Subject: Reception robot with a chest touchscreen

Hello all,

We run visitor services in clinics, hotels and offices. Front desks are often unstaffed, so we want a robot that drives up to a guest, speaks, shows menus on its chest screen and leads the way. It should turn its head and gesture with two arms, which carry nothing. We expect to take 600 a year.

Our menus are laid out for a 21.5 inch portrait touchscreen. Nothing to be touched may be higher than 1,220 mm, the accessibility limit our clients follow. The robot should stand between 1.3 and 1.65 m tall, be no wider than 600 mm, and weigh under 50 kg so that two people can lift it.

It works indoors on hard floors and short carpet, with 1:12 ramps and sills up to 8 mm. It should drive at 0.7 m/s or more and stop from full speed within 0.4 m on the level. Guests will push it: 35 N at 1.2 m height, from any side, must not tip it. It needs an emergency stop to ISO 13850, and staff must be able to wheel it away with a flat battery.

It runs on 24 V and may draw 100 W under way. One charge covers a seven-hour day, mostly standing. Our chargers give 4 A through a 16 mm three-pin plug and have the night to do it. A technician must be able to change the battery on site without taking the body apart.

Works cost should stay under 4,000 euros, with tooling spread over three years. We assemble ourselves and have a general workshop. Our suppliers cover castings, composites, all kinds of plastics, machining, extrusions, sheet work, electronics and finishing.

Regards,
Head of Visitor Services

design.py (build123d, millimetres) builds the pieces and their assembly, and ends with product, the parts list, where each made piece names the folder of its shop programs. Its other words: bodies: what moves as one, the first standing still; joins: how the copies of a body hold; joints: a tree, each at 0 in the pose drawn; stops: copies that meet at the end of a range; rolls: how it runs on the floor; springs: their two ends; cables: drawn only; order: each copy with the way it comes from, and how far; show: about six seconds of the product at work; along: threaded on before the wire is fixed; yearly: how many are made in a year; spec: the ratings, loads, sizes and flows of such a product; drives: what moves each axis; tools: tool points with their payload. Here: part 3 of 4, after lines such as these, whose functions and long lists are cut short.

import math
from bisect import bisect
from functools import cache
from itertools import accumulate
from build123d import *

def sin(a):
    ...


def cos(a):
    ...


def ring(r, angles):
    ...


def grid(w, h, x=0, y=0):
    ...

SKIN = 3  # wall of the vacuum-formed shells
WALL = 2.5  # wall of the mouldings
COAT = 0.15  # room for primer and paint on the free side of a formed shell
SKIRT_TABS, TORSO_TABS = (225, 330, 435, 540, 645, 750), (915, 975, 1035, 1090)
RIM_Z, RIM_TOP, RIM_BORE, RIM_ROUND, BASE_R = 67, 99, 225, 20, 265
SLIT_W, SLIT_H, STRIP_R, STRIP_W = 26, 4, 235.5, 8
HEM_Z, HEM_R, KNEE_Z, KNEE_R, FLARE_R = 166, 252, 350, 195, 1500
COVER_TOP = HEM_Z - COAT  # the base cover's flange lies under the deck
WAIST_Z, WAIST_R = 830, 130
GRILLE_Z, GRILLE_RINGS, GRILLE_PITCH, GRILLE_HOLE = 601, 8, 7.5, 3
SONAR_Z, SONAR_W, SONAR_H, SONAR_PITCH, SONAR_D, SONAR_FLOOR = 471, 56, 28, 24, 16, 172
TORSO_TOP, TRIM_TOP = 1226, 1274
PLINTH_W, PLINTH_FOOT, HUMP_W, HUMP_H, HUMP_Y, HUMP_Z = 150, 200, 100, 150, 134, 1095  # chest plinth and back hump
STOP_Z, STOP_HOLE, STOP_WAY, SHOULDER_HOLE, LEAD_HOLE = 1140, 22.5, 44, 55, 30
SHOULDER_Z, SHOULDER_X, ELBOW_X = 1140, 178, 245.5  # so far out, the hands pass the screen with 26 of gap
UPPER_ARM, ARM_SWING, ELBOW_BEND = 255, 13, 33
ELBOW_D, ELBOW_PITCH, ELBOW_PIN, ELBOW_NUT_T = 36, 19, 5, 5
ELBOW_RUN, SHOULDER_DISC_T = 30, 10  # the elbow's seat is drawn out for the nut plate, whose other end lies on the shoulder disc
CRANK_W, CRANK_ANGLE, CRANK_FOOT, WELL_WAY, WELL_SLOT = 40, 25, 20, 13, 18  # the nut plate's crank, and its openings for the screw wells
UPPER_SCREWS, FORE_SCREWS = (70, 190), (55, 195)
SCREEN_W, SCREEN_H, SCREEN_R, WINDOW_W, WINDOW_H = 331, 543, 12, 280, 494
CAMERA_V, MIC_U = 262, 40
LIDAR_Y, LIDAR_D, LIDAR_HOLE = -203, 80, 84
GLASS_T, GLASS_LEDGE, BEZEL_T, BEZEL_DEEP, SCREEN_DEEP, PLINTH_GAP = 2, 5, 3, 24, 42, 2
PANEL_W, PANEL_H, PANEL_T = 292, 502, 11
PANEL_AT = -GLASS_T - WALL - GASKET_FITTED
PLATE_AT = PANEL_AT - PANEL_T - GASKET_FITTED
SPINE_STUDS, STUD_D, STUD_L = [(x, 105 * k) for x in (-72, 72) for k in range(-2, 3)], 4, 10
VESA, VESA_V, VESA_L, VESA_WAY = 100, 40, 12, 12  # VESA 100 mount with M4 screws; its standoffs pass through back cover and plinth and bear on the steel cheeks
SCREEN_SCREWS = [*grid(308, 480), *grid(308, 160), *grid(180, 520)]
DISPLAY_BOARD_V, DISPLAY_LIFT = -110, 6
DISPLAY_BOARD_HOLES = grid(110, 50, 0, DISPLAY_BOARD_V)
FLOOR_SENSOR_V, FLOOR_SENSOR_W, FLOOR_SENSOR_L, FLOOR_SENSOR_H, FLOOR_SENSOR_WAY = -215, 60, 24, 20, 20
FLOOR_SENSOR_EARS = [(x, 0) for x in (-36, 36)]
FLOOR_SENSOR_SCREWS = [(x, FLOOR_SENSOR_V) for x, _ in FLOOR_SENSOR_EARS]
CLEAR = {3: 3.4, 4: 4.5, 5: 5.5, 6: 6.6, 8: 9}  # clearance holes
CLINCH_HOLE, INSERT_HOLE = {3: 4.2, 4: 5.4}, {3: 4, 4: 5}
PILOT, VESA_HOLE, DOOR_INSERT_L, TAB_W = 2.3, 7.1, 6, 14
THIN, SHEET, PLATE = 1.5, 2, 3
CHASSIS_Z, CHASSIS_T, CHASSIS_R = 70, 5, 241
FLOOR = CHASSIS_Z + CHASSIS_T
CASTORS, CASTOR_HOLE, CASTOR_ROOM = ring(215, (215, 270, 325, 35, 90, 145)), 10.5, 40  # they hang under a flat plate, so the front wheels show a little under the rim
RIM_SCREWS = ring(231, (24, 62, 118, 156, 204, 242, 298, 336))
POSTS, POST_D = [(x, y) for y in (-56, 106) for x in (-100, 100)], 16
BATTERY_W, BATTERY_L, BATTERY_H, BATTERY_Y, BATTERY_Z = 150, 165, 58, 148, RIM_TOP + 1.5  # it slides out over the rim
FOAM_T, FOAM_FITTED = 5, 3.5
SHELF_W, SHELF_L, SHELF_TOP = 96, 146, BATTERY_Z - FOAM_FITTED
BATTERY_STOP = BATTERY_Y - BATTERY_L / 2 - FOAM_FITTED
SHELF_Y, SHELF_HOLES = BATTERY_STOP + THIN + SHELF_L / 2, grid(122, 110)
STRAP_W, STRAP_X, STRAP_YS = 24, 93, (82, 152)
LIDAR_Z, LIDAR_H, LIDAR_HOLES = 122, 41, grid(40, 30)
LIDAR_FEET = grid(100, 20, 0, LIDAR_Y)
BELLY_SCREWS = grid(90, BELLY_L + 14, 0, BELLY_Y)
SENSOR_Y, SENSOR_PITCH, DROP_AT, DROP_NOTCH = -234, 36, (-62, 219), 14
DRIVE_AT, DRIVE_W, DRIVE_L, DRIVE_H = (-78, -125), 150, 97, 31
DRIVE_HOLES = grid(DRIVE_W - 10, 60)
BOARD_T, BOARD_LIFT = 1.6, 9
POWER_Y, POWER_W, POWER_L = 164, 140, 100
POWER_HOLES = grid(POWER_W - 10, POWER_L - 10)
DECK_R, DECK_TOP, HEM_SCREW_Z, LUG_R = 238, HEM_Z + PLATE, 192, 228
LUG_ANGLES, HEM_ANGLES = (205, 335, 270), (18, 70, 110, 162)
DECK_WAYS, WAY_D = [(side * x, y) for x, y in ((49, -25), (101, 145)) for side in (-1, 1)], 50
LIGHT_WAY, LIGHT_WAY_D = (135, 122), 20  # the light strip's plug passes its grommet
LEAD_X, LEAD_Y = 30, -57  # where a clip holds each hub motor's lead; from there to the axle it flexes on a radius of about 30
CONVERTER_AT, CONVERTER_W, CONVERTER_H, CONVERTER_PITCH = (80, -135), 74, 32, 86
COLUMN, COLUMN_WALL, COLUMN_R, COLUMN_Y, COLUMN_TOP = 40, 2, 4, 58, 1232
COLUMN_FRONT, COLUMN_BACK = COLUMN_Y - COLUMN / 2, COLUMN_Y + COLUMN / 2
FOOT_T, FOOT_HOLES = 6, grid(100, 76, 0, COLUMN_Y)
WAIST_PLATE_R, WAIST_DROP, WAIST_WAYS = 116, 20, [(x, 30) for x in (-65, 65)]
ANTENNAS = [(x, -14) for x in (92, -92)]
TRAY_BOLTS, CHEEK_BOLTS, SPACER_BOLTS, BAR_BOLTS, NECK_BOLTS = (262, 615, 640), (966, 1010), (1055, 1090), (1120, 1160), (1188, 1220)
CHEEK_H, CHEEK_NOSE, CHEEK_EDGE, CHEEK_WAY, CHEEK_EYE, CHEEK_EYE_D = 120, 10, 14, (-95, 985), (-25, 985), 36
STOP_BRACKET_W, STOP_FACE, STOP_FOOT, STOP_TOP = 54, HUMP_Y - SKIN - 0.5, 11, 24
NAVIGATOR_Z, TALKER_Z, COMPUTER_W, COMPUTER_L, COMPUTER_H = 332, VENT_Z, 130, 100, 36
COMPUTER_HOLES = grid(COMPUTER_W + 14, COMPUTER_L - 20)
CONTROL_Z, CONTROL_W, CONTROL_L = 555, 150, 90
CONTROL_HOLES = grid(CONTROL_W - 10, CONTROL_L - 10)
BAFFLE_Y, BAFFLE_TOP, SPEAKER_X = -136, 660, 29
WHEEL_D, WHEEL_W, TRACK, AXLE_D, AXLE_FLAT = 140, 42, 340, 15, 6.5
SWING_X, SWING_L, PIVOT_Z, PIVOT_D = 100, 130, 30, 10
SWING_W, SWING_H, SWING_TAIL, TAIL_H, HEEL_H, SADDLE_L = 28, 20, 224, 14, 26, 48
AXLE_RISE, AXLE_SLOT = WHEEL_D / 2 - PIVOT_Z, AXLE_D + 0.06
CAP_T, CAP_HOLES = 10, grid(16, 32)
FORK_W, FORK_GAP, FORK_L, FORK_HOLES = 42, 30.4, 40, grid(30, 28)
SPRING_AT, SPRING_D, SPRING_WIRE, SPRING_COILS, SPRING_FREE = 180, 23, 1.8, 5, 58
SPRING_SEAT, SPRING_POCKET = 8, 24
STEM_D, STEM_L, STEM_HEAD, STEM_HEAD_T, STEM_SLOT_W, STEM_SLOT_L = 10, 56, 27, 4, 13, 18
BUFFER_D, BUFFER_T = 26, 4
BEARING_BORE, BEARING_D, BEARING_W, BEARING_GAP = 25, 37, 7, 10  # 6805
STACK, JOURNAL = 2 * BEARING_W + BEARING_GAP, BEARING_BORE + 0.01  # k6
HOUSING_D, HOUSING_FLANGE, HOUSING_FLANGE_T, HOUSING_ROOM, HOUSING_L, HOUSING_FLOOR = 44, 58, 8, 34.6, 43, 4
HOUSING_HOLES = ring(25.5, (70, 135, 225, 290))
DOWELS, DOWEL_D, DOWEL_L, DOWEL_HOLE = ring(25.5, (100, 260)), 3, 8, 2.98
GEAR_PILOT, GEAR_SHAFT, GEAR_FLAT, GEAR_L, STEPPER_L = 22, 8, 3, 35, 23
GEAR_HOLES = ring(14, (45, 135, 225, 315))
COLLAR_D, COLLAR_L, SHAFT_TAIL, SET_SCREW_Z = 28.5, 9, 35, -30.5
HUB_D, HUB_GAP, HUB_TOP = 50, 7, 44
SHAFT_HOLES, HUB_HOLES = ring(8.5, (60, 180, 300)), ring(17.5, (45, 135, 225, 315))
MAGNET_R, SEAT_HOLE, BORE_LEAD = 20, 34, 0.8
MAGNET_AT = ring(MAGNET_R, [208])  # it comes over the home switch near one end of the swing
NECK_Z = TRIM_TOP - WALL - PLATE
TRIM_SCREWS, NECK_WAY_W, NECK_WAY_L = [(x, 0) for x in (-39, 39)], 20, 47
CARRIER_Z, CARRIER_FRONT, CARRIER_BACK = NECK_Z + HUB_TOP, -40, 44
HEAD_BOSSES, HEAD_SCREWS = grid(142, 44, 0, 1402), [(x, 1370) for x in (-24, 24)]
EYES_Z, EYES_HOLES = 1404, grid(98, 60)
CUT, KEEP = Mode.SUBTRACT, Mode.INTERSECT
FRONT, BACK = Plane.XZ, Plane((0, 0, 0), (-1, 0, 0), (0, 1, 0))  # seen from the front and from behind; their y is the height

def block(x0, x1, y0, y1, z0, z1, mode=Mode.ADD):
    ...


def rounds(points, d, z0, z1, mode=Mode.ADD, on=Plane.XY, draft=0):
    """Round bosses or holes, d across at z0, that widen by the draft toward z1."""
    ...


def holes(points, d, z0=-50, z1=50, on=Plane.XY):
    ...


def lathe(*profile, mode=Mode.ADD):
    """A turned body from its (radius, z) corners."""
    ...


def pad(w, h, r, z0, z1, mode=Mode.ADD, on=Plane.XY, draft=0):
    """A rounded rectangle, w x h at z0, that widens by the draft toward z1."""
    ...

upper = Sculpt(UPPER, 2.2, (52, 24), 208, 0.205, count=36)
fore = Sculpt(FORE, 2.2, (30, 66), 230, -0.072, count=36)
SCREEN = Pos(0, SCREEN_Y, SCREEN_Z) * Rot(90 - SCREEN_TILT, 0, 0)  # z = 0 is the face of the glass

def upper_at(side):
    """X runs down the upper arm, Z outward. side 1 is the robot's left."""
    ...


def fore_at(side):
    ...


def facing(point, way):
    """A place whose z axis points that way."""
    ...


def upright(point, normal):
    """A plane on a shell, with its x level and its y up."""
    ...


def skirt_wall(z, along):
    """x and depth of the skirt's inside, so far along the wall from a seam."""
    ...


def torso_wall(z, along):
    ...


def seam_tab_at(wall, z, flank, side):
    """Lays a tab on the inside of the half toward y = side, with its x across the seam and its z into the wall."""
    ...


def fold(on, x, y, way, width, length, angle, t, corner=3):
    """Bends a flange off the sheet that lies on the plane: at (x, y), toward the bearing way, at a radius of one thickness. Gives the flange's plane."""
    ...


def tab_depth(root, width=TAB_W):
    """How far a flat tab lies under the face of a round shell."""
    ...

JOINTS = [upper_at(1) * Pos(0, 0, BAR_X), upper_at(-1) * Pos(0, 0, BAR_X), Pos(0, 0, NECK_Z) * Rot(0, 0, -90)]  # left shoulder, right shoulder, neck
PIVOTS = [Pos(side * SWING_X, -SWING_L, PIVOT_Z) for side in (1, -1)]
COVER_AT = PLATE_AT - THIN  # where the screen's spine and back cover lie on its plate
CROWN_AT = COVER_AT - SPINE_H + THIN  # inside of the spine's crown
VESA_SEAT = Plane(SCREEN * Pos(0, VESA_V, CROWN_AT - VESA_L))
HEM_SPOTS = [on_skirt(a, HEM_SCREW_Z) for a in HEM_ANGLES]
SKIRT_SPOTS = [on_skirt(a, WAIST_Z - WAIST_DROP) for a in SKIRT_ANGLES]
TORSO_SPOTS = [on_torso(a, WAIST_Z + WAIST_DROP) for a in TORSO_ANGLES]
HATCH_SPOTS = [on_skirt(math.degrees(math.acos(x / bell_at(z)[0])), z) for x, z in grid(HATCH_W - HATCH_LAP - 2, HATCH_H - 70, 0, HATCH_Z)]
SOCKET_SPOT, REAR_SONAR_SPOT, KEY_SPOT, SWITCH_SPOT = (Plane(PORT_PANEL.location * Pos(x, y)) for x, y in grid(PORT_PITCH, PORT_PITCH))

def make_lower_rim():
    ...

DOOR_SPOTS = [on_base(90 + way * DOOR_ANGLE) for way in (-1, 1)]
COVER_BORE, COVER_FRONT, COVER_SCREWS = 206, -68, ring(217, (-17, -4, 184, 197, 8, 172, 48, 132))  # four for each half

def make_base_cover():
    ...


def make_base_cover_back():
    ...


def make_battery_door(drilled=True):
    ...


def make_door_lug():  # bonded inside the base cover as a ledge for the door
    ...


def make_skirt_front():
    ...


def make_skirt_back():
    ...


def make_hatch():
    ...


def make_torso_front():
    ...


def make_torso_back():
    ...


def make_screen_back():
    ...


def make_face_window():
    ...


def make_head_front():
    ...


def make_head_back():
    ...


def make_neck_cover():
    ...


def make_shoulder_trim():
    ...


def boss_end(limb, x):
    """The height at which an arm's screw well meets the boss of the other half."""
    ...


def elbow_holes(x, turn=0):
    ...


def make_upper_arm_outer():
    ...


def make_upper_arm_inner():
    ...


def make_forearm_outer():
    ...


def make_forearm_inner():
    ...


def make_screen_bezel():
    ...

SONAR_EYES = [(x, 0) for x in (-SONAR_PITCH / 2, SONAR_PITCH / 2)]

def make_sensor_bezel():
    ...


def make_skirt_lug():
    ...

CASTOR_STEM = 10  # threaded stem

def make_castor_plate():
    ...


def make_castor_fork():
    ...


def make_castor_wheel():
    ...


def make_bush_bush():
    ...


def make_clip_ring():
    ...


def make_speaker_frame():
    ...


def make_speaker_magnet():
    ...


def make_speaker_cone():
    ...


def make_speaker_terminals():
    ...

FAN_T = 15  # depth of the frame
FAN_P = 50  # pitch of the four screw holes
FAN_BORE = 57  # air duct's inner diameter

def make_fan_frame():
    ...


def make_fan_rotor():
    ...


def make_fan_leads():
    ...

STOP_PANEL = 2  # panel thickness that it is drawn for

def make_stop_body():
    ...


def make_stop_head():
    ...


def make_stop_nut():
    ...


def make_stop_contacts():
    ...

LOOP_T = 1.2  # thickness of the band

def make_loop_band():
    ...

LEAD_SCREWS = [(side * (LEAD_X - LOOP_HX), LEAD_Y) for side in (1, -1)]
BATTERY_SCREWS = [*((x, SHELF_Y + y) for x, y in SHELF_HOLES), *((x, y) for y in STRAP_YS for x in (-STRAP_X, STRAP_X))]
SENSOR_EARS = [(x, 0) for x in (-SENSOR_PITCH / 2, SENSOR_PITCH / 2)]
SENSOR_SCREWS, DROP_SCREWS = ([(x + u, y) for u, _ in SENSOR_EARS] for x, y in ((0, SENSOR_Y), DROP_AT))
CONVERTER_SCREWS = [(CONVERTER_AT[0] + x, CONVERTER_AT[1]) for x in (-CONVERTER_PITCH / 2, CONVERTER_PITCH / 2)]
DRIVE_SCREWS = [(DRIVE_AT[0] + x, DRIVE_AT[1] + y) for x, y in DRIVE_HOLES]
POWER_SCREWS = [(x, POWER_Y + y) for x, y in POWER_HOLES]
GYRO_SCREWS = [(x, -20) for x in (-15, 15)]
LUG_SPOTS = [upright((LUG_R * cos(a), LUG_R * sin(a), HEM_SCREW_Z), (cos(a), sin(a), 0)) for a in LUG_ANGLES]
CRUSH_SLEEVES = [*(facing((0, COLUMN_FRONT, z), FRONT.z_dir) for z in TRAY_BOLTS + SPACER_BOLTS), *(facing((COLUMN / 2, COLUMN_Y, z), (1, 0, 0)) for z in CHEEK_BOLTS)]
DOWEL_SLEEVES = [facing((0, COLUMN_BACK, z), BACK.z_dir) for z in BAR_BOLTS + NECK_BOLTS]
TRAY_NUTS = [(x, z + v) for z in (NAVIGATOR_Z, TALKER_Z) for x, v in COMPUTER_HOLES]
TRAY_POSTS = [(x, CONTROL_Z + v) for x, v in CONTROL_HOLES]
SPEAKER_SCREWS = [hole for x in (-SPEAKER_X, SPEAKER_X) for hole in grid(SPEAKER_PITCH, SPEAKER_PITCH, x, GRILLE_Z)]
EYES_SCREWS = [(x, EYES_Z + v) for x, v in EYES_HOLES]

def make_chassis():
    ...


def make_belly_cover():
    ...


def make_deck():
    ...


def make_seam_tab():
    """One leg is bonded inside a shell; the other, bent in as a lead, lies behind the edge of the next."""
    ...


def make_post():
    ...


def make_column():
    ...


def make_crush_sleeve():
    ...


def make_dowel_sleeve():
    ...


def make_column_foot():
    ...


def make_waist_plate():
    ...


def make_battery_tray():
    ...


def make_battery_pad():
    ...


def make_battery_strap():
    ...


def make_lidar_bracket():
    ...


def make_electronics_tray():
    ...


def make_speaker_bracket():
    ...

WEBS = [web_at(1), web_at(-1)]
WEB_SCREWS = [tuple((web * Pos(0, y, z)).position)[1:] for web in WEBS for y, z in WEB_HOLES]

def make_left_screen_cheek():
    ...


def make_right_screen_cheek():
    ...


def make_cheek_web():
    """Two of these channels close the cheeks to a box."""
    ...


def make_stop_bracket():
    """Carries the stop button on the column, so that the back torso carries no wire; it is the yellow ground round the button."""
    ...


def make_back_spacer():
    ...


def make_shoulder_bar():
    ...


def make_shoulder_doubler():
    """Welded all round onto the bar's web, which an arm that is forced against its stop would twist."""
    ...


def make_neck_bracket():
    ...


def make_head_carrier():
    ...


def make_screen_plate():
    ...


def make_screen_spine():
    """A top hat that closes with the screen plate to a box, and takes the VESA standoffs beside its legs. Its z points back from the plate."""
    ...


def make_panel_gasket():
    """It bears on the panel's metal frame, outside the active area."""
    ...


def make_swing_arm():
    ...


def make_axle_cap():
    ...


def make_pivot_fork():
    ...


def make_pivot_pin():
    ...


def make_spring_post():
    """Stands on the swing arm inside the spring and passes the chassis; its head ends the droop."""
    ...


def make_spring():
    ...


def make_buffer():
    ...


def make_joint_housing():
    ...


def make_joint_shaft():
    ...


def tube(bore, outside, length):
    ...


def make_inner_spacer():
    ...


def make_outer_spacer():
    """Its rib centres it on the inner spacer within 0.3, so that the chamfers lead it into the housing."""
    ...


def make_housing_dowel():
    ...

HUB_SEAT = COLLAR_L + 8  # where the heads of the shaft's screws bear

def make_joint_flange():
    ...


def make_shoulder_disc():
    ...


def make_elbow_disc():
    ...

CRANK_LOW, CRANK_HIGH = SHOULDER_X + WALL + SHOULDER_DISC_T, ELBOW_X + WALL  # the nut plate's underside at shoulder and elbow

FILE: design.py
def make_elbow_nut_plate():
    """It runs on, cranked, to the shoulder screws, so that steel carries the forearm and the upper arm's halves only cover it."""
    t, tongue, seat = ELBOW_NUT_T, ELBOW_D - 2 * WALL - 1, Plane.XY.offset(CRANK_HIGH)
    length = (CRANK_HIGH - CRANK_LOW - 3 * t * (1 - cos(CRANK_ANGLE))) / sin(CRANK_ANGLE)
    knee, neck = CRANK_FOOT + length * cos(CRANK_ANGLE) + 3 * t * sin(CRANK_ANGLE), UPPER_ARM - ELBOW_RUN
    with BuildPart() as plate:
        with BuildSketch(seat):
            Polygon((knee, CRANK_W / 2), (knee, -CRANK_W / 2), (neck, -tongue / 2), (neck, tongue / 2), align=None)
            SlotCenterPoint((UPPER_ARM - ELBOW_RUN / 2, 0), (UPPER_ARM, 0), tongue)
        extrude(amount=t)
        slope = fold(seat, knee, 0, 180, CRANK_W, length, -CRANK_ANGLE, t, 0)
        fold(slope, 0, length, 90, CRANK_W, 2 * CRANK_FOOT, CRANK_ANGLE, t, 8)
        middle = slope.offset(t / 2)
        with BuildSketch(middle.shift_origin(Axis((UPPER_SCREWS[0], 0, 0), (0, 0, 1)))):
            SlotOverall(WELL_SLOT, WELL_WAY, rotation=90)
        extrude(amount=t, both=True, mode=CUT)
        holes([(UPPER_SCREWS[1], 0)], WELL_WAY, 0, t, seat)
        holes([(UPPER_ARM, 0)], ELBOW_PIN + 1, 0, t, seat)
        holes(elbow_holes(UPPER_ARM), 5, 0, t, seat)
        holes(HUB_HOLES, CLEAR[4], CRANK_LOW, CRANK_LOW + t)
    return plate.part


# ---- Circuit boards
def make_power_board():
    with BuildPart() as board:
        pad(POWER_W, POWER_L, 3, 0, BOARD_T)
        holes(POWER_HOLES, 3.2)
    return board.part


def make_controller_board():
    with BuildPart() as board:
        pad(CONTROL_W, CONTROL_L, 3, 0, BOARD_T)
        holes(CONTROL_HOLES, 3.2)
    return board.part


# ---- Units bought complete
HUB_R, AXLE_END = 56, TRACK / 2 - SWING_X + SWING_W / 2 + 4


def make_hub_stator():
    """Hollow axle with its flat, and the wound stator."""
    with BuildPart() as stator:
        rounds([(0, 0)], AXLE_D, -AXLE_END, 18)
        rounds([(0, 0)], 20, SWING_X + SWING_W / 2 + 1 - TRACK / 2, -WHEEL_W / 2 - 0.1)
        rounds([(0, 0)], 2 * HUB_R - 17, -12, 12)
        block(-10, 10, AXLE_FLAT, 10, -AXLE_END, SWING_X + SWING_W / 2 + 1 - TRACK / 2, CUT)
        holes([(0, 0)], 7, -AXLE_END, 10 - AXLE_END)
    return stator.part


def make_hub_rotor():
    """Magnet ring between two covers that hold the bearings."""
    r, w = AXLE_D / 2 + 0.03, WHEEL_W / 2
    with BuildPart() as rotor:
        lathe((0, w), (24, w), (30, w - 3), (HUB_R, w - 3), (HUB_R, 3 - w), (30, 3 - w), (24, -w), (r, -w), (r, -12.1), (HUB_R - 8, -12.1), (HUB_R - 8, 12.1), (r, 12.1), (r, 18.5), (0, 18.5))
        rounds(ring(HUB_R - 6, range(0, 360, 60)), 6, 3 - w, 1 - w)
    return rotor.part


def make_tyre():
    with BuildPart() as tyre:
        rounds([(0, 0)], WHEEL_D, -WHEEL_W / 2, WHEEL_W / 2)
        fillet(tyre.edges().filter_by(GeomType.CIRCLE), 9)
        holes([(0, 0)], 2 * HUB_R)
        for z in (-7, 5):
            lathe((WHEEL_D / 2 - 2, z), (WHEEL_D, z), (WHEEL_D, z + 2), (WHEEL_D / 2 - 2, z + 2), mode=CUT)
    return tyre.part


def make_stepper():
    """NEMA 17 stepper with a planetary gearhead 36 across."""
    with BuildPart() as motor:
        pad(42, 42, 7, -GEAR_L, -GEAR_L - STEPPER_L)
        rounds([(0, 0)], 36, -GEAR_L, 0)
        rounds([(0, 0)], GEAR_PILOT - 0.04, 0, 2)
        holes(GEAR_HOLES, 3, -8, 0)
        holes([(0, 0)], GEAR_SHAFT + 0.04, -8, 2)
        holes([(0, 0)], 20.1, -16.1, -7.9)
    return motor.part


def make_stepper_shaft():
    with BuildPart() as shaft:
        rounds([(0, 0)], GEAR_SHAFT - 0.03, -8, 20)
        rounds([(0, 0)], 20, -16, -8)  # planet carrier
        block(GEAR_FLAT, 5, -5, 5, 5, 20, CUT)
    return shaft.part


def make_battery():
    with BuildPart() as pack:
        pad(BATTERY_W, BATTERY_L, 8, 0, BATTERY_H)
        fillet(pack.edges().group_by(Axis.Z)[-1], 4)
    return pack.part


def make_lidar():
    with BuildPart() as lidar:
        lathe((0, 0), (LIDAR_D / 2, 0), (LIDAR_D / 2, 22), (LIDAR_D / 2 - 3, 23), (LIDAR_D / 2 - 5, LIDAR_H - 2), (LIDAR_D / 2 - 7, LIDAR_H), (0, LIDAR_H))
        holes(LIDAR_HOLES, 3, 0, 8)
    return lidar.part


def make_case(w, l, h, ears, d, ear=SHEET):
    """A cased unit on a flange with screw holes."""
    with BuildPart() as case:
        pad(w, l, min(l / 4, 4), 0, h)
        pad(2 * max(x for x, _ in ears) + 10, l, min(l / 4, 4), 0, ear)
        holes(ears, d)
    return case.part


def make_finned_case(w, l, h, ears, d):
    with BuildPart() as case:
        add(make_case(w, l, h, ears, d))
        with Locations((0, 0, h)), GridLocations(7, 0, int(w / 11), 1):
            Box(4, l, 12, mode=CUT)
    return case.part


def make_interaction_computer():
    with BuildPart() as case:
        add(make_case(COMPUTER_W, COMPUTER_L, COMPUTER_H, COMPUTER_HOLES, CLEAR[3]))
        holes([(0, 0)], FAN_BORE, COMPUTER_H - 14, COMPUTER_H)  # the fan draws air through this duct
        block(-18, 18, -COMPUTER_L, COMPUTER_L, COMPUTER_H - 14, COMPUTER_H - 3, CUT)
        holes(grid(FAN_P, FAN_P), 4, COMPUTER_H - 8, COMPUTER_H)
    return case.part

def make_slab(w, l, h, r=1, fixings=(), d=0):
    with BuildPart() as slab:
        pad(w, l, r, 0, h)
        if fixings:
            holes(fixings, d, 0, h - 1)
    return slab.part


def make_panel():
    with BuildPart() as panel:
        pad(PANEL_W, PANEL_H, 1, PANEL_AT - PANEL_T, PANEL_AT)
    return panel.part


def make_display_board():
    with BuildPart() as board:
        pad(118, 58, 2, 0, BOARD_T)
        pad(90, 44, 2, 0, 9)
        holes([(x, y - DISPLAY_BOARD_V) for x, y in DISPLAY_BOARD_HOLES], 3.2)
    return board.part


def make_camera():
    with BuildPart() as camera:
        pad(40, 9, 1, 0, -4)
        rounds([(0, 0)], 5.8, 0, BEZEL_T - 0.2)
    return camera.part


def make_floor_sensor():
    with BuildPart() as sensor:
        add(make_case(FLOOR_SENSOR_W, FLOOR_SENSOR_L, FLOOR_SENSOR_H, FLOOR_SENSOR_EARS, CLEAR[3]))
        holes([(x, 0.6 * FLOOR_SENSOR_H) for x in (-10, 10)], 9, FLOOR_SENSOR_L / 2 - 1, FLOOR_SENSOR_L, BACK)  # emitter and lens
    return sensor.part


def make_sonar():
    with BuildPart() as sonar:
        rounds(SONAR_EYES, SONAR_D, 0, -12)
        pad(45, 20, 1, -12, -12 - BOARD_T)
    return sonar.part


def make_ring(bore, outside, length):
    with BuildPart() as part:
        tube(bore, outside, length) if bore else rounds([(0, 0)], outside, 0, length)
    return part.part


def make_grommet(hole, t):
    r, lip = hole / 2, min(hole / 12, 2)
    with BuildPart() as grommet:
        lathe((r - 2.5, -2), (r, -2), (r + lip, 0), (r, 0), (r, t), (r + lip, t), (r, t + 2), (r - 2.5, t + 2))
    return grommet.part


def make_panel_part(d, collar, deep, mouth):
    """A round switch or socket that a nut holds in a panel."""
    with BuildPart() as part:
        lathe((0, -deep), (d / 2, -deep), (d / 2, 0), (collar / 2, 0), (collar / 2 - 1, 2), (d / 2 - 2, 2), (d / 2 - 2, 2 - mouth), (0, 2 - mouth))
    return part.part


def make_key_switch():
    with BuildPart() as switch:
        add(make_panel_part(19, 22, 36, 0.5))
        block(-0.8, 0.8, -3.5, 3.5, -12, 2, CUT)
    return switch.part


def make_antenna():
    with BuildPart() as antenna:
        lathe((0, -8), (3, -8), (3, 0), (5, 0), (5, 10), (4, 48), (0, 48))
        fillet(antenna.edges().sort_by(Axis.Z)[-1], 2)
    return antenna.part


# ---- Fasteners
HEADS = {"ISO4762": {3: (5.5, 3, 2.5), 4: (7, 4, 3), 5: (8.5, 5, 4), 6: (10, 6, 5), 8: (13, 8, 6)},
         "ISO7380": {3: (5.7, 1.65, 2), 4: (7.6, 2.2, 2.5), 6: (10.5, 3.3, 4), 8: (14, 4.4, 5)}, "TAPPING": {2.9: (5.5, 2.4, 0), 4.2: (8, 3.3, 0)}, "ISO4026": {5: (0, 0, 2.5)}}


def hexagon(flats, z0, z1, mode=Mode.ADD):
    with BuildSketch(Plane.XY.offset(z0)) as outline:
        RegularPolygon(flats / 2, 6, major_radius=False)
    extrude(outline.sketch, z1 - z0, mode=mode)


@cache
def make_screw(size):
    kind, thread = size.split()
    d, length = map(float, thread.lstrip("M").split("x"))
    wide, high, key = HEADS[kind][d]
    with BuildPart() as screw:
        rounds([(0, 0)], d, -length, 0)
        if high:
            rounds([(0, 0)], wide, 0, high)
            fillet(screw.edges().group_by(Axis.Z)[-1], 0.1 * d if kind == "ISO4762" else 0.85 * high)
        if key:
            hexagon(key, high, high - 0.4 * d, CUT)
        else:
            block(-1.3, 1.3, -0.3, 0.3, 1, high, CUT)
            block(-0.3, 0.3, -1.3, 1.3, 1, high, CUT)
    return screw.part


def make_nut(d, flats, high):
    with BuildPart() as nut:
        hexagon(flats, 0, high)
        holes([(0, 0)], d)
    return nut.part


def make_lock_nut(d):
    flats, high, top = {4: (7, 3.2, 5), 6: (10, 5.2, 7), 8: (13, 6.8, 9.2)}[d]
    with BuildPart() as nut:
        add(make_nut(d, flats, high))
        lathe((d / 2, high), (0.47 * flats, high), (0.4 * flats, top), (d / 2, top))
    return nut.part


def make_clinch_nut(d):
    wide, high = {3: (6.3, 1.5), 4: (7.9, 2)}[d]
    with BuildPart() as nut:
        lathe((d / 2, -0.9), (CLINCH_HOLE[d] / 2, -0.9), (CLINCH_HOLE[d] / 2, 0), (wide / 2, 0), (wide / 2, high), (d / 2, high))
    return nut.part


def make_e_clip():
    with BuildPart() as clip:
        tube(8, 16, 1)
        block(0, 9, -3.3, 3.3, 0, 1, CUT)
    return clip.part


# ---- Where each copy stands
UP, DOWN, AHEAD, BEHIND = (0, 0, 1), (0, 0, -1), (0, -1, 0), (0, 1, 0)
HERE = [Location()]


def over(points, z, frames=HERE):
    """Places on a face at z in each frame, for parts whose own z points the frame's way."""
    return [frame * Pos(x, y, z) for frame in frames for x, y in points]


def under(points, z, frames=HERE):
    return [place * Rot(180, 0, 0) for place in over(points, z, frames)]


def on_spots(spots, z=0):
    return [spot.location * Pos(0, 0, z) for spot in spots]


def behind(spots, depth):
    return [place * Rot(180, 0, 0) for place in on_spots(spots, -depth)]


CENTRE, F, B = [(0, 0)], [FRONT.location], [BACK.location]
ARMS, FOREARMS = [upper_at(1), upper_at(-1)], [fore_at(1), fore_at(-1)]
WHEELS = [upright((side * TRACK / 2, 0, WHEEL_D / 2), (side, 0, 0)).location for side in (1, -1)]
CASTORS_AT = [Pos(x, y, CHASSIS_Z) * Rot(0, 0, 90) for x, y in CASTORS]
SPEAKERS = over([(x, GRILLE_Z) for x in (-SPEAKER_X, SPEAKER_X)], -BAFFLE_Y, F)
TRAY_FACE, CONTROL_LIFT = COLUMN_BACK + SHEET, 10
FAN_AT = [BACK.location * Pos(0, TALKER_Z, TRAY_FACE + COMPUTER_H + FAN_T) * Rot(0, 180, 0)]
STOP_AT = [BACK.location * Pos(0, STOP_Z, STOP_FACE) * Rot(0, 0, 90)]
WASHER_T, SHELL_WASHER_T = 1.6, 1
SHELL_SPOTS = {"Skirt front": SKIRT_SPOTS[2:], "Skirt back": HEM_SPOTS + SKIRT_SPOTS[:2], "Torso front": TORSO_SPOTS[2:], "Torso back": TORSO_SPOTS[:2]}
SEAM_TABS = {shell: [seam_tab_at(wall, z, flank, side) for z in heights for flank in (1, -1)] for shell, wall, heights, side in (
    ("Skirt front", skirt_wall, SKIRT_TABS[::2], -1), ("Skirt back", skirt_wall, SKIRT_TABS[1::2], 1), ("Torso front", torso_wall, TORSO_TABS[::2], -1), ("Torso back", torso_wall, TORSO_TABS[1::2], 1))}
PORTS = {"Charging socket": SOCKET_SPOT, "Rear sonar": REAR_SONAR_SPOT, "Power switch": SWITCH_SPOT, "Free-wheel switch": KEY_SPOT}

AT = {
    **dict.fromkeys(("Chassis", "Belly cover", "Deck", "Column", "Column foot", "Waist plate", "Electronics tray", "Speaker bracket", "Left screen cheek", "Right screen cheek",
                     "Stop bracket", "Shoulder bar", "Shoulder doubler", "Neck bracket", "Head carrier", "Lower rim", "Base cover", "Base cover back", "Battery door", "Skirt front", "Skirt back", "Hatch", "Torso front", "Torso back",
                     "Shoulder trim", "Neck cover", "Head front", "Head back", "Face window", "Sensor bezel"), HERE),
    **dict.fromkeys(("Screen bezel", "Screen plate", "Screen back", "Display panel"), [SCREEN]),
    **dict.fromkeys(("Castor plate", "Castor fork", "Castor wheel"), CASTORS_AT),
    **dict.fromkeys(("Hub stator", "Hub rotor", "Tyre"), WHEELS),
    **dict.fromkeys(("Swing arm", "Pivot fork"), PIVOTS),
    **dict.fromkeys(("Joint housing", "Joint shaft"), JOINTS),
    **dict.fromkeys(("Stepper", "Stepper shaft"), over(CENTRE, -HOUSING_L, JOINTS)),
    **dict.fromkeys(("Bearing inner ring", "Bearing outer ring"), [joint * Pos(0, 0, z) for joint in JOINTS for z in (-BEARING_W, -STACK)]),
    **dict.fromkeys(("Upper arm outer", "Upper arm inner", "Elbow nut plate"), ARMS),
    **dict.fromkeys(("Forearm outer", "Forearm inner"), FOREARMS),
    **dict.fromkeys(("Speaker frame", "Speaker magnet", "Speaker cone", "Speaker terminals"), SPEAKERS),
    **dict.fromkeys(("Fan frame", "Fan rotor", "Fan leads"), FAN_AT),
    **dict.fromkeys(("Stop button body", "Stop button head", "Stop button contacts"), STOP_AT),
    "Stop button nut": over(CENTRE, STOP_PANEL - PLATE, STOP_AT),
    # base
    "Castor nut": over(CASTORS, FLOOR),  # set with threadlocker
    "Fork screw": over(FORK_HOLES, FLOOR - PIVOT_Z, PIVOTS),
    "Pivot bush": [pivot * facing((way * SWING_W / 2, 0, 0), (way, 0, 0)) for pivot in PIVOTS for way in (1, -1)],
    "Pivot pin": [pivot * Rot(0, 90, 0) for pivot in PIVOTS],
    "Pivot clip": [pivot * Rot(0, 90, 0) * Pos(0, 0, way * (FORK_W / 2 + 0.65) - 0.5) for pivot in PIVOTS for way in (1, -1)],
    "Axle cap": over([(0, SWING_L)], AXLE_RISE + AXLE_FLAT + CAP_T, PIVOTS),
    "Axle screw": over([(x, SWING_L + y) for x, y in CAP_HOLES], AXLE_RISE + AXLE_FLAT + CAP_T, PIVOTS),
    **dict.fromkeys(("Spring post", "Spring"), over([(0, SPRING_AT)], SPRING_SEAT, PIVOTS)),
    "Buffer": [pivot * Pos(0, y, z) for pivot in PIVOTS for y, z in ((SPRING_AT, SPRING_SEAT + STEM_L - BUFFER_T), (SWING_TAIL - BUFFER_D / 2, HEEL_H))],
    "Spring post screw": under([(0, SPRING_AT)], 0, PIVOTS),
    "Post": over(POSTS, FLOOR),
    "Post screw": under(POSTS, CHASSIS_Z),
    "Deck screw": over(POSTS, DECK_TOP),
    "Battery tray": over([(0, SHELF_Y)], FLOOR),
    "Battery pad": [*(Pos(x, BATTERY_Y, SHELF_TOP) * Rot(0, 0, 90) for x in (-36, 36)), *over([(0, SHELF_TOP + 15)], BATTERY_STOP, B),
                    *(upright((side * (BATTERY_W / 2 + FOAM_FITTED), sum(STRAP_YS) / 2, BATTERY_Z + BATTERY_H / 2), (-side, 0, 0)).location for side in (1, -1))],
    "Battery": over([(0, BATTERY_Y)], BATTERY_Z),
    "Battery strap": over([(0, y) for y in STRAP_YS], FLOOR),
    "Battery tray screw": over(BATTERY_SCREWS, FLOOR + THIN),
    "Lidar bracket": over([(0, LIDAR_Y)], FLOOR),
    "Lidar": over([(0, LIDAR_Y)], LIDAR_Z),
    "Lidar screw": under(LIDAR_HOLES, LIDAR_Z - SHEET, [Pos(0, LIDAR_Y)]),
    "Lidar clinch nut": over(LIDAR_FEET, FLOOR + SHEET),
    "Lidar bracket screw": under(LIDAR_FEET, CHASSIS_Z),
    "Belly screw": under(BELLY_SCREWS, CHASSIS_Z - THIN),
    "Infrared sensor": over([(0, SENSOR_Y)], FLOOR),
    "Infrared sensor screw": over(SENSOR_SCREWS, FLOOR + SHEET),
    "Drop sensor": over([DROP_AT], FLOOR),
    "Drop sensor screw": over(DROP_SCREWS, FLOOR + SHEET),
    "Chassis grommet": over([LIGHT_WAY], CHASSIS_Z),
    "Cable clip": [Pos(side * LEAD_X, LEAD_Y, FLOOR) * Rot(0, 0, 90 + 90 * side) for side in (1, -1)],
    "Cable clip screw": over(LEAD_SCREWS, FLOOR + 2 * LOOP_T + 0.2),
    "Rim screw": under(RIM_SCREWS, RIM_Z),
    "Light strip": under(CENTRE, RIM_Z),
    "Base cover screw": under(COVER_SCREWS, COVER_TOP - SKIN),
    "Door lug": on_spots(DOOR_SPOTS),
    "Door insert": on_spots(DOOR_SPOTS, -SKIN),
    "Door screw": on_spots(DOOR_SPOTS),
    # deck and column
    "Deck clinch nut": over(COVER_SCREWS, DECK_TOP) + behind(HEM_SPOTS, tab_depth(DECK_R) + PLATE),
    "Waist clinch nut": behind(SKIRT_SPOTS + TORSO_SPOTS, tab_depth(WAIST_PLATE_R) + SHEET),
    "Wheel drive": over([DRIVE_AT], DECK_TOP),
    "Wheel drive screw": over(DRIVE_SCREWS, DECK_TOP + SHEET),
    "Board pillar": over(POWER_SCREWS, HEM_Z),  # flush under the deck, where the base cover slides
    "Power board": over([(0, POWER_Y)], DECK_TOP + BOARD_LIFT),
    "Power board screw": over(POWER_SCREWS, DECK_TOP + BOARD_LIFT + BOARD_T),
    "Converter": over([CONVERTER_AT], DECK_TOP),
    "Converter screw": over(CONVERTER_SCREWS, DECK_TOP + SHEET),
    "Inertial sensor": over([(0, GYRO_SCREWS[0][1])], DECK_TOP),
    "Inertial sensor screw": over(GYRO_SCREWS, DECK_TOP + SHEET),
    "Foot bolt": under(FOOT_HOLES, HEM_Z),
    "Foot nut": over(FOOT_HOLES, DECK_TOP + FOOT_T),
    **{name: on_spots([spot]) for name, spot in PORTS.items()},
    **{f"{name} nut": on_spots([spot], -PLATE - 3) for name, spot in PORTS.items()},
    "Crush sleeve": CRUSH_SLEEVES,
    "Dowel sleeve": DOWEL_SLEEVES,
    "Antenna": over(ANTENNAS, WAIST_Z + SHEET / 2),
    "Antenna nut": under(ANTENNAS, WAIST_Z - SHEET / 2),
    "Deck grommet": over(DECK_WAYS, HEM_Z),
    "Waist grommet": over(WAIST_WAYS, WAIST_Z - SHEET / 2),
    "Tray washer": over([(0, z) for z in TRAY_BOLTS], TRAY_FACE, B),
    "Tray bolt": over([(0, z) for z in TRAY_BOLTS], TRAY_FACE + WASHER_T, B),
    "Tray nut": over([(0, TRAY_BOLTS[0])], -COLUMN_FRONT, F) + over([(0, z) for z in TRAY_BOLTS[1:]], SHEET - COLUMN_FRONT, F),
    "Tray clinch nut": under(TRAY_NUTS, COLUMN_BACK, B),
    "Tray standoff": over(TRAY_POSTS, COLUMN_BACK, B),
    "Navigation computer": over([(0, NAVIGATOR_Z)], TRAY_FACE, B),
    "Interaction computer": over([(0, TALKER_Z)], TRAY_FACE, B),
    "Computer screw": over(TRAY_NUTS, TRAY_FACE + SHEET, B),
    "Fan screw": over(grid(FAN_P, FAN_P, 0, TALKER_Z), TRAY_FACE + COMPUTER_H + FAN_T, B),
    "Controller board": over([(0, CONTROL_Z)], COLUMN_BACK + CONTROL_LIFT, B),
    "Controller screw": over(TRAY_POSTS, COLUMN_BACK + CONTROL_LIFT + BOARD_T, B),
    "Speaker clinch nut": under(SPEAKER_SCREWS, -BAFFLE_Y - SHEET, F),
    "Speaker screw": over(SPEAKER_SCREWS, 0.8 - BAFFLE_Y, F),
    "Cheek bolt": [facing((COLUMN / 2 + SHEET, COLUMN_Y, z), (1, 0, 0)) for z in CHEEK_BOLTS],
    "Cheek nut": [facing((-COLUMN / 2 - SHEET, COLUMN_Y, z), (-1, 0, 0)) for z in CHEEK_BOLTS],
    "Cheek web": WEBS,
    "Web clinch nut": [facing((side * (COLUMN / 2 - THIN), y, z), (-side, 0, 0)) for y, z in WEB_SCREWS for side in (1, -1)],
    "Web screw": [facing((side * (COLUMN / 2 + SHEET), y, z), (side, 0, 0)) for side in (1, -1) for y, z in WEB_SCREWS],
    "Cheek grommet": [facing((side * COLUMN / 2, *CHEEK_WAY), (side, 0, 0)) for side in (1, -1)],
    "Back spacer": over([(0, z) for z in SPACER_BOLTS], COLUMN_BACK + PLATE, B),
    "Spacer bolt": over([(0, z) for z in SPACER_BOLTS], -COLUMN_FRONT, F),
    "Bracket washer": over([(0, z) for z in BAR_BOLTS], 2 * PLATE - COLUMN_FRONT, F) + over([(0, z) for z in NECK_BOLTS], PLATE - COLUMN_FRONT, F),
    "Bar bolt": over([(0, z) for z in BAR_BOLTS], 2 * PLATE + WASHER_T - COLUMN_FRONT, F),
    "Neck bolt": over([(0, z) for z in NECK_BOLTS], COLUMN_BACK, B),
    "Bracket nut": over([(0, z) for z in BAR_BOLTS], COLUMN_BACK, B) + over([(0, z) for z in NECK_BOLTS], PLATE + WASHER_T - COLUMN_FRONT, F),
    # joint modules
    "Stepper screw": over(GEAR_HOLES, HOUSING_FLOOR - HOUSING_L, JOINTS),
    "Circlip": over(CENTRE, -STACK - 1.25, JOINTS),
    "Set screw": [joint * facing((GEAR_FLAT + 8, 0, SET_SCREW_Z), (1, 0, 0)) for joint in JOINTS],
    "Housing screw": over(HOUSING_HOLES, PLATE, JOINTS),
    "Home switch": over([(-MAGNET_R - 4, 0)], PLATE, JOINTS),
    "Joint flange": JOINTS,
    **dict.fromkeys(("Inner spacer", "Outer spacer"), over(CENTRE, BEARING_W - STACK, JOINTS)),
    "Housing dowel": over(DOWELS, PLATE - DOWEL_L, JOINTS),
    "Home magnet": over(MAGNET_AT, HUB_GAP, JOINTS),
    "Flange screw": over(SHAFT_HOLES, HUB_SEAT, JOINTS),
    # shells
    "Skirt lug": [Rot(0, 0, a - 270) for a in LUG_ANGLES],
    "Lug screw": behind(LUG_SPOTS[:2], PLATE),
    "Ultrasonic sensor": over([(0, SONAR_Z)], SONAR_FLOOR - 2, F),
    **{f"{shell} screw": on_spots(spots, SHELL_WASHER_T) for shell, spots in SHELL_SPOTS.items()},
    "Shell washer": on_spots(sum(SHELL_SPOTS.values(), [])),  # captive on its screw
    "Seam tab": sum(SEAM_TABS.values(), []),
    "Hump washer": over([(0, z) for z in SPACER_BOLTS], HUMP_Y, B),
    "Hump screw": over([(0, z) for z in SPACER_BOLTS], HUMP_Y + WASHER_T, B),
    "Hatch insert": on_spots(HATCH_SPOTS),
    "Hatch screw": on_spots(HATCH_SPOTS, SKIN + COAT),
    # screen
    "Touch glass": over(CENTRE, -GLASS_T, [SCREEN]),
    "Camera": over([(0, CAMERA_V)], -BEZEL_T, [SCREEN]),
    "Microphone": under([(MIC_U, CAMERA_V)], -BEZEL_T, [SCREEN]),
    "Panel gasket": under(CENTRE, -GLASS_T - WALL, [SCREEN]) + over(CENTRE, PLATE_AT, [SCREEN]),
    "Screen spine": [SCREEN * Pos(0, 0, COVER_AT) * Rot(0, 180, 0)],
    "Spine stud": under(SPINE_STUDS, PLATE_AT, [SCREEN]),
    "Spine nut": under(SPINE_STUDS, COVER_AT - THIN, [SCREEN]),
    "VESA standoff": under(grid(VESA, VESA, 0, VESA_V), CROWN_AT, [SCREEN]),
    "Display standoff": under(DISPLAY_BOARD_HOLES, PLATE_AT, [SCREEN]),
    "Display driver": under([(0, DISPLAY_BOARD_V)], PLATE_AT - DISPLAY_LIFT, [SCREEN]),
    "Display driver screw": under(DISPLAY_BOARD_HOLES, PLATE_AT - DISPLAY_LIFT - BOARD_T, [SCREEN]),
    "Screen screw": under(SCREEN_SCREWS, COVER_AT - WALL, [SCREEN]),
    "Floor sensor": under([(0, FLOOR_SENSOR_V)], -SCREEN_DEEP - COAT, [SCREEN]),
    "Floor sensor insert": under(FLOOR_SENSOR_SCREWS, -SCREEN_DEEP, [SCREEN]),
    "Floor sensor screw": under(FLOOR_SENSOR_SCREWS, -SCREEN_DEEP - COAT - SHEET, [SCREEN]),
    "VESA screw": under(grid(VESA, VESA), -SHEET, [VESA_SEAT.location]),
    # head
    "Trim clinch nut": under(TRIM_SCREWS, NECK_Z),
    "Trim screw": over(TRIM_SCREWS, TRIM_TOP),
    "Carrier screw": over(HUB_HOLES, CARRIER_Z + SHEET),
    "Carrier clinch nut": under(HEAD_SCREWS, CARRIER_BACK - SHEET, B),
    "Face display": over([(0, EYES_Z)], -CARRIER_FRONT, F),
    "Face display screw": under(EYES_SCREWS, -CARRIER_FRONT - SHEET, F),
    "Head front screw": under(HEAD_BOSSES, -CARRIER_FRONT - SHEET, F),
    "Head back screw": over(HEAD_SCREWS, CARRIER_BACK + WALL, B),
    # arms
    "Shoulder disc": over(CENTRE, SHOULDER_X + WALL, ARMS),
    "Shoulder screw": over(HUB_HOLES, CRANK_LOW + ELBOW_NUT_T, ARMS),
    "Elbow disc": under([(UPPER_ARM, 0)], ELBOW_X - WALL, ARMS),
    "Elbow screw": under(elbow_holes(UPPER_ARM), ELBOW_X - WALL - SHEET, ARMS),
    "Upper arm screw": [arm * Pos(x, 0, boss_end(upper, x) - WALL) * Rot(180, 0, 0) for arm in ARMS for x in UPPER_SCREWS],
    "Forearm screw": [arm * Pos(x, 0, boss_end(fore, x) - WALL) * Rot(180, 0, 0) for arm in FOREARMS for x in FORE_SCREWS],
}

# Machine screws in the base, the frame and the joints are bought with a nylon locking patch; they go by their plain standard
SCREWS = {name: size for size, names in {
    "ISO7380 M8x20": ["Foot bolt"], "ISO4762 M8x20": ["Post screw"], "ISO4762 M8x16": ["Deck screw"],
    "ISO4762 M6x60": ["Bar bolt"], "ISO4762 M6x55": ["Tray bolt", "Cheek bolt", "Spacer bolt", "Neck bolt"], "ISO7380 M6x20": ["Spring post screw"],
    "ISO7380 M6x12": ["Hump screw"], "ISO4762 M5x20": ["Axle screw"], "ISO4762 M5x16": ["Fork screw"], "ISO4762 M5x12": ["Elbow screw"], "ISO4026 M5x8": ["Set screw"],
    "ISO4762 M4x20": ["Fan screw"], "ISO4762 M4x16": ["Flange screw"], "ISO4762 M4x12": ["VESA screw"], "ISO4762 M4x8": ["Carrier screw"], "ISO4762 M4x6": ["Battery tray screw", "Belly screw"],
    "ISO4762 M4x25": ["Shoulder screw"], "ISO7380 M4x8": ["Cable clip screw", "Rim screw", "Trim screw", "Web screw"],
    "ISO7380 M4x10": ["Housing screw", "Lidar bracket screw", "Base cover screw", "Door screw", "Skirt front screw", "Skirt back screw", "Torso front screw", "Torso back screw"],
    "ISO4762 M3x10": ["Stepper screw"], "ISO4762 M3x6": ["Infrared sensor screw", "Drop sensor screw", "Floor sensor screw"], "ISO4762 M3x5": ["Wheel drive screw", "Converter screw", "Inertial sensor screw"],
    "ISO4762 M3x8": ["Lidar screw", "Computer screw", "Head back screw"],
    "ISO7380 M3x6": ["Power board screw", "Controller screw", "Display driver screw", "Face display screw", "Hatch screw", "Speaker screw"],
    "TAPPING 4.2x13": ["Lug screw"], "TAPPING 2.9x13": ["Screen screw"], "TAPPING 2.9x9.5": ["Head front screw", "Upper arm screw", "Forearm screw"],
}.items() for name in names}

# Keyed sockets on the two boards
POWER_PLUGS = {"battery": (-46, 24), "drive": (-46, -24), "switch": (-48, 41), "stop": (58, 32), "charger": (48, 41),
               "signals": (-22, -43), "controller": (0, -43), "phases": (36, -43), "converter": (62, 6)}
CONTROL_PLUGS = {"stepper 1": (-48, 37), "stepper 3": (-8, 37), "stepper 2": (32, 37), "home 1": (-30, 37), "home 3": (10, 37), "home 2": (50, 37), "power": (-62, -16), "signals": (-68, 24),
                 "drive": (-50, -37), "light": (-35, -37), "rear sonar": (-19, -37), "drop": (-3, -37), "infrared": (12, -37), "sonar": (30, -37), "computer": (50, -37)}


def placed(name, piece=None):
    piece = piece or make_screw(SCREWS[name])
    return [place * piece for place in AT[name]]


if __name__ == "__main__":
    assembly = Compound(children=[
        *placed("Chassis", make_chassis()),  # Chassis
        *placed("Belly cover", make_belly_cover()),  # Belly cover
        *placed("Pivot fork", make_pivot_fork()),  # Pivot fork
        *placed("Swing arm", make_swing_arm()),  # Swing arm
        *placed("Axle cap", make_axle_cap()),  # Axle cap
        *placed("Pivot pin", make_pivot_pin()),  # Pivot pin
        *placed("Spring post", make_spring_post()),  # Spring post
        *placed("Spring", make_spring()),  # Spring
        *placed("Buffer", make_buffer()),  # Buffer
        *placed("Post", make_post()),  # Post
        *placed("Battery tray", make_battery_tray()),  # Battery tray
        *placed("Battery pad", make_battery_pad()),  # Battery pad
        *placed("Battery strap", make_battery_strap()),  # Battery strap
        *placed("Lidar bracket", make_lidar_bracket()),  # Lidar bracket
        *placed("Power board", make_power_board()),  # Power board
        *placed("Lower rim", make_lower_rim()),  # Lower rim
        *placed("Base cover", make_base_cover()),  # Base cover
        *placed("Base cover back", make_base_cover_back()),  # Base cover back
        *placed("Battery door", make_battery_door()),  # Battery door
        *placed("Door lug", make_door_lug()),  # Door lug
        *placed("Deck", make_deck()),  # Deck
        *placed("Column foot", make_column_foot()),  # Column foot
        *placed("Column", make_column()),  # Column
        *placed("Crush sleeve", make_crush_sleeve()),  # Crush sleeve
        *placed("Dowel sleeve", make_dowel_sleeve()),  # Dowel sleeve
        *placed("Waist plate", make_waist_plate()),  # Waist plate
        *placed("Electronics tray", make_electronics_tray()),  # Electronics tray
        *placed("Controller board", make_controller_board()),  # Controller board
        *placed("Speaker bracket", make_speaker_bracket()),  # Speaker bracket
        *placed("Left screen cheek", make_left_screen_cheek()),  # Left screen cheek
        *placed("Right screen cheek", make_right_screen_cheek()),  # Right screen cheek
        *placed("Cheek web", make_cheek_web()),  # Cheek web
        *placed("Stop bracket", make_stop_bracket()),  # Stop bracket
        *placed("Back spacer", make_back_spacer()),  # Back spacer
        *placed("Shoulder bar", make_shoulder_bar()),  # Shoulder bar
        *placed("Shoulder doubler", make_shoulder_doubler()),  # Shoulder doubler
        *placed("Neck bracket", make_neck_bracket()),  # Neck bracket
        *placed("Joint housing", make_joint_housing()),  # Joint housing
        *placed("Joint shaft", make_joint_shaft()),  # Joint shaft
        *placed("Inner spacer", make_inner_spacer()),  # Inner spacer
        *placed("Outer spacer", make_outer_spacer()),  # Outer spacer
        *placed("Joint flange", make_joint_flange()),  # Joint flange
        *placed("Skirt front", make_skirt_front()),  # Skirt front
        *placed("Skirt lug", make_skirt_lug()),  # Skirt lug
        *placed("Seam tab", make_seam_tab()),  # Seam tab
        *placed("Sensor bezel", make_sensor_bezel()),  # Sensor bezel
        *placed("Skirt back", make_skirt_back()),  # Skirt back
        *placed("Hatch", make_hatch()),  # Hatch
        *placed("Torso front", make_torso_front()),  # Torso front
        *placed("Torso back", make_torso_back()),  # Torso back
        *placed("Screen bezel", make_screen_bezel()),  # Screen bezel
        *placed("Screen plate", make_screen_plate()),  # Screen plate
        *placed("Screen spine", make_screen_spine()),  # Screen spine
        *placed("Panel gasket", make_panel_gasket()),  # Panel gasket
        *placed("Screen back", make_screen_back()),  # Screen back
        *placed("Shoulder trim", make_shoulder_trim()),  # Shoulder trim
        *placed("Neck cover", make_neck_cover()),  # Neck cover
        *placed("Head carrier", make_head_carrier()),  # Head carrier
        *placed("Head front", make_head_front()),  # Head front
        *placed("Face window", make_face_window()),  # Face window
        *placed("Head back", make_head_back()),  # Head back

        *placed("Upper arm inner", make_upper_arm_inner()),  # Upper arm inner
        *placed("Upper arm outer", make_upper_arm_outer()),  # Upper arm outer
        *placed("Forearm outer", make_forearm_outer()),  # Forearm outer
        *placed("Forearm inner", make_forearm_inner()),  # Forearm inner
        *placed("Shoulder disc", make_shoulder_disc()),  # Shoulder disc
        *placed("Elbow disc", make_elbow_disc()),  # Elbow disc
        *placed("Elbow nut plate", make_elbow_nut_plate()),  # Elbow nut plate
        *placed("Castor plate", make_castor_plate()),  # Castor plate
        *placed("Castor fork", make_castor_fork()),  # Castor fork
        *placed("Castor wheel", make_castor_wheel()),  # Castor wheel
        *placed("Hub stator", make_hub_stator()),  # Hub stator
        *placed("Hub rotor", make_hub_rotor()),  # Hub rotor
        *placed("Tyre", make_tyre()),  # Tyre
        *placed("Stepper", make_stepper()),  # Stepper
        *placed("Stepper shaft", make_stepper_shaft()),  # Stepper shaft
        *placed("Battery", make_battery()),  # Battery
        *placed("Lidar", make_lidar()),  # Lidar
        *placed("Interaction computer", make_interaction_computer()),  # Interaction computer
        *placed("Camera", make_camera()),  # Camera
        *placed("Speaker frame", make_speaker_frame()),  # Speaker frame
        *placed("Speaker magnet", make_speaker_magnet()),  # Speaker magnet
        *placed("Speaker cone", make_speaker_cone()),  # Speaker cone
        *placed("Speaker terminals", make_speaker_terminals()),  # Speaker terminals
        *placed("Fan frame", make_fan_frame()),  # Fan frame
        *placed("Fan rotor", make_fan_rotor()),  # Fan rotor
        *placed("Fan leads", make_fan_leads()),  # Fan leads
        *placed("Stop button body", make_stop_body()),  # Stop button body
        *placed("Stop button head", make_stop_head()),  # Stop button head
        *placed("Stop button nut", make_stop_nut()),  # Stop button nut
        *placed("Stop button contacts", make_stop_contacts()),  # Stop button contacts
        *placed("Wheel drive", make_finned_case(DRIVE_W - 20, DRIVE_L, DRIVE_H, DRIVE_HOLES, CLEAR[3])),  # Wheel drive
        *placed("Converter", make_finned_case(CONVERTER_W, CONVERTER_W, CONVERTER_H, grid(CONVERTER_PITCH, 0)[:2], CLEAR[3])),  # Converter
        *placed("Navigation computer", make_finned_case(COMPUTER_W, COMPUTER_L, COMPUTER_H, COMPUTER_HOLES, CLEAR[3])),  # Navigation computer
        *placed("Infrared sensor", make_case(SLIT_W, 10, RIM_TOP + 3 - FLOOR, SENSOR_EARS, CLEAR[3])),  # Infrared sensor
        *placed("Drop sensor", make_case(SLIT_W, 14, 12, SENSOR_EARS, CLEAR[3])),  # Drop sensor
        *placed("Floor sensor", make_floor_sensor()),  # Floor sensor
        *placed("Rear sonar", make_panel_part(18, 22, 24, 0.5)),  # Rear sonar
        *placed("Rear sonar nut", make_nut(18, 22, 3)),  # Rear sonar nut
        *placed("Inertial sensor", make_case(22, 24, 10, [(x, 0) for x, _ in GYRO_SCREWS], CLEAR[3])),  # Inertial sensor
        *placed("Ultrasonic sensor", make_sonar()),  # Ultrasonic sensor
        *placed("Home switch", make_slab(12, 5, 2.5)),  # Home switch
        *placed("Antenna", make_antenna()),  # Antenna
        *placed("Antenna nut", make_nut(6, 10, 3)),  # Antenna nut
        *placed("Touch glass", make_slab(WINDOW_W, WINDOW_H, GLASS_T)),  # Touch glass
        *placed("Display panel", make_panel()),  # Display panel
        *placed("Display driver", make_display_board()),  # Display driver
        *placed("Microphone", make_slab(22, 9, 4)),  # Microphone
        *placed("Face display", make_slab(106, 68, 7, 2, EYES_HOLES, 3)),  # Face display
        *placed("Light strip", make_ring(2 * STRIP_R, 2 * (STRIP_R + STRIP_W), 2)),  # Light strip
        *placed("Power switch", make_panel_part(19, 22, 32, 0.5)),  # Power switch
        *placed("Power switch nut", make_nut(19, 22, 3)),  # Power switch nut
        *placed("Free-wheel switch", make_key_switch()),  # Free-wheel switch
        *placed("Free-wheel switch nut", make_nut(19, 22, 3)),  # Free-wheel switch nut
        *placed("Charging socket", make_panel_part(16, 19, 16, 9)),  # Charging socket
        *placed("Charging socket nut", make_nut(16, 19, 3)),  # Charging socket nut
        *placed("Bearing inner ring", make_ring(BEARING_BORE, 28.8, BEARING_W)),  # Bearing inner ring
        *placed("Bearing outer ring", make_ring(29, BEARING_D, BEARING_W)),  # Bearing outer ring
        *placed("Circlip", make_clip_ring()),  # Circlip
        *placed("Pivot bush", make_bush_bush()),  # Pivot bush
        *placed("Pivot clip", make_e_clip()),  # Pivot clip
        *placed("Housing dowel", make_housing_dowel()),  # Housing dowel
        *placed("Home magnet", make_ring(0, 6, 3)),  # Home magnet
        *placed("Board pillar", make_ring(3, CLINCH_HOLE[3], PLATE + BOARD_LIFT)),  # Board pillar
        *placed("Tray clinch nut", make_clinch_nut(3)),  # Tray clinch nut
        *placed("Carrier clinch nut", make_clinch_nut(3)),  # Carrier clinch nut
        *placed("Speaker clinch nut", make_clinch_nut(3)),  # Speaker clinch nut
        *placed("Deck clinch nut", make_clinch_nut(4)),  # Deck clinch nut
        *placed("Waist clinch nut", make_clinch_nut(4)),  # Waist clinch nut
        *placed("Lidar clinch nut", make_clinch_nut(4)),  # Lidar clinch nut
        *placed("Trim clinch nut", make_clinch_nut(4)),  # Trim clinch nut
        *placed("Web clinch nut", make_clinch_nut(4)),  # Web clinch nut
        *placed("Spine stud", make_ring(0, STUD_D, STUD_L)),  # Spine stud
        *placed("Castor nut", make_nut(CASTOR_STEM, 16, 8.4)),  # Castor nut
        *placed("Tray standoff", make_ring(3, CLINCH_HOLE[3], CONTROL_LIFT)),  # Tray standoff
        *placed("Display standoff", make_ring(3, CLINCH_HOLE[3], DISPLAY_LIFT)),  # Display standoff
        *placed("VESA standoff", make_ring(4, VESA_HOLE, VESA_L)),  # VESA standoff
        *placed("Hatch insert", make_ring(3, INSERT_HOLE[3], -3)),  # Hatch insert
        *placed("Floor sensor insert", make_ring(3, INSERT_HOLE[3], -3)),  # Floor sensor insert
        *placed("Door insert", make_ring(4, INSERT_HOLE[4], -DOOR_INSERT_L)),  # Door insert
        *placed("Deck grommet", make_grommet(WAY_D, PLATE)),  # Deck grommet
        *placed("Waist grommet", make_grommet(WAY_D, SHEET)),  # Waist grommet
        *placed("Cheek grommet", make_grommet(WAY_D, SHEET)),  # Cheek grommet
        *placed("Chassis grommet", make_grommet(LIGHT_WAY_D, CHASSIS_T)),  # Chassis grommet
        *placed("Cable clip", make_loop_band()),  # Cable clip
        *placed("Hump washer", make_ring(6.4, 18, WASHER_T)),  # Hump washer
        *placed("Shell washer", make_ring(4.3, 12, SHELL_WASHER_T)),  # Shell washer
        *placed("Tray washer", make_ring(6.4, 12, WASHER_T)),  # Tray washer
        *placed("Bracket washer", make_ring(6.4, 12, WASHER_T)),  # Bracket washer
        *placed("Spine nut", make_lock_nut(4)),  # Spine nut
        *placed("Foot nut", make_lock_nut(8)),  # Foot nut
        *placed("Tray nut", make_lock_nut(6)),  # Tray nut
        *placed("Cheek nut", make_lock_nut(6)),  # Cheek nut
        *placed("Bracket nut", make_lock_nut(6)),  # Bracket nut
        *placed("Foot bolt"),  # Foot bolt
        *placed("Post screw"),  # Post screw
        *placed("Deck screw"),  # Deck screw
        *placed("Tray bolt"),  # Tray bolt
        *placed("Cheek bolt"),  # Cheek bolt
        *placed("Bar bolt"),  # Bar bolt
        *placed("Spacer bolt"),  # Spacer bolt
        *placed("Neck bolt"),  # Neck bolt
        *placed("Spring post screw"),  # Spring post screw
        *placed("Hump screw"),  # Hump screw
        *placed("Axle screw"),  # Axle screw
        *placed("Fork screw"),  # Fork screw
        *placed("Elbow screw"),  # Elbow screw
        *placed("Set screw"),  # Set screw
        *placed("Fan screw"),  # Fan screw
        *placed("Flange screw"),  # Flange screw
        *placed("VESA screw"),  # VESA screw
        *placed("Carrier screw"),  # Carrier screw
        *placed("Battery tray screw"),  # Battery tray screw
        *placed("Belly screw"),  # Belly screw
        *placed("Shoulder screw"),  # Shoulder screw
        *placed("Cable clip screw"),  # Cable clip screw
        *placed("Rim screw"),  # Rim screw
        *placed("Trim screw"),  # Trim screw
        *placed("Web screw"),  # Web screw
        *placed("Housing screw"),  # Housing screw
        *placed("Lidar bracket screw"),  # Lidar bracket screw
        *placed("Base cover screw"),  # Base cover screw
        *placed("Door screw"),  # Door screw
        *placed("Skirt front screw"),  # Skirt front screw
        *placed("Skirt back screw"),  # Skirt back screw
        *placed("Torso front screw"),  # Torso front screw
        *placed("Torso back screw"),  # Torso back screw
        *placed("Stepper screw"),  # Stepper screw
        *placed("Infrared sensor screw"),  # Infrared sensor screw
        *placed("Drop sensor screw"),  # Drop sensor screw
        *placed("Floor sensor screw"),  # Floor sensor screw
        *placed("Wheel drive screw"),  # Wheel drive screw
        *placed("Converter screw"),  # Converter screw
        *placed("Inertial sensor screw"),  # Inertial sensor screw
        *placed("Lidar screw"),  # Lidar screw
        *placed("Computer screw"),  # Computer screw
        *placed("Head back screw"),  # Head back screw
        *placed("Power board screw"),  # Power board screw
        *placed("Controller screw"),  # Controller screw
        *placed("Display driver screw"),  # Display driver screw
        *placed("Face display screw"),  # Face display screw
        *placed("Hatch screw"),  # Hatch screw
        *placed("Speaker screw"),  # Speaker screw
        *placed("Lug screw"),  # Lug screw
        *placed("Screen screw"),  # Screen screw
        *placed("Head front screw"),  # Head front screw
        *placed("Upper arm screw"),  # Upper arm screw
        *placed("Forearm screw"),  # Forearm screw
    ])


# ---- The product
def copies(*names):
    return [f"{name}-{k + 1}" for name in names for k in range(len(AT[name]))]


def share(k, of, *names):
    """The copies that belong to the k-th of several like units."""
    return [copy for name in names for copy in copies(name)[k * len(AT[name]) // of:(k + 1) * len(AT[name]) // of]]


def point(frame, x=0, y=0, z=0):
    return [round(v, 3) for v in (frame * Pos(x, y, z)).position]


def heading(frame, x=0, y=0, z=1):
    return [round(v, 6) for v in (frame * Pos(x, y, z)).position - frame.position]


def place_of(copy):
    name, _, number = copy.rpartition("-")
    return AT[name][int(number) - 1]


def put(what, way=None, travel=60):
    what = copies(what) if what in list(AT) else [what] if isinstance(what, str) else what
    return [{"put": what, "from": list(way), "travel": travel} if way else {"put": what}]


def fit(what, travel=25, way=1):
    """Screws, nuts and inserts: each comes along its own axis."""
    ways = {}
    for copy in copies(what) if isinstance(what, str) else what:
        ways.setdefault(tuple(heading(place_of(copy), z=way)), []).append(copy)
    return [step for axis, batch in ways.items() for step in put(batch, axis, travel)]


def aside(name, steps, way, travel):
    return [{"group": name, "steps": steps}, *put("@" + name, way, travel)]


SIDES, LIMBS = ("left", "right"), ("left arm", "right arm", "head")
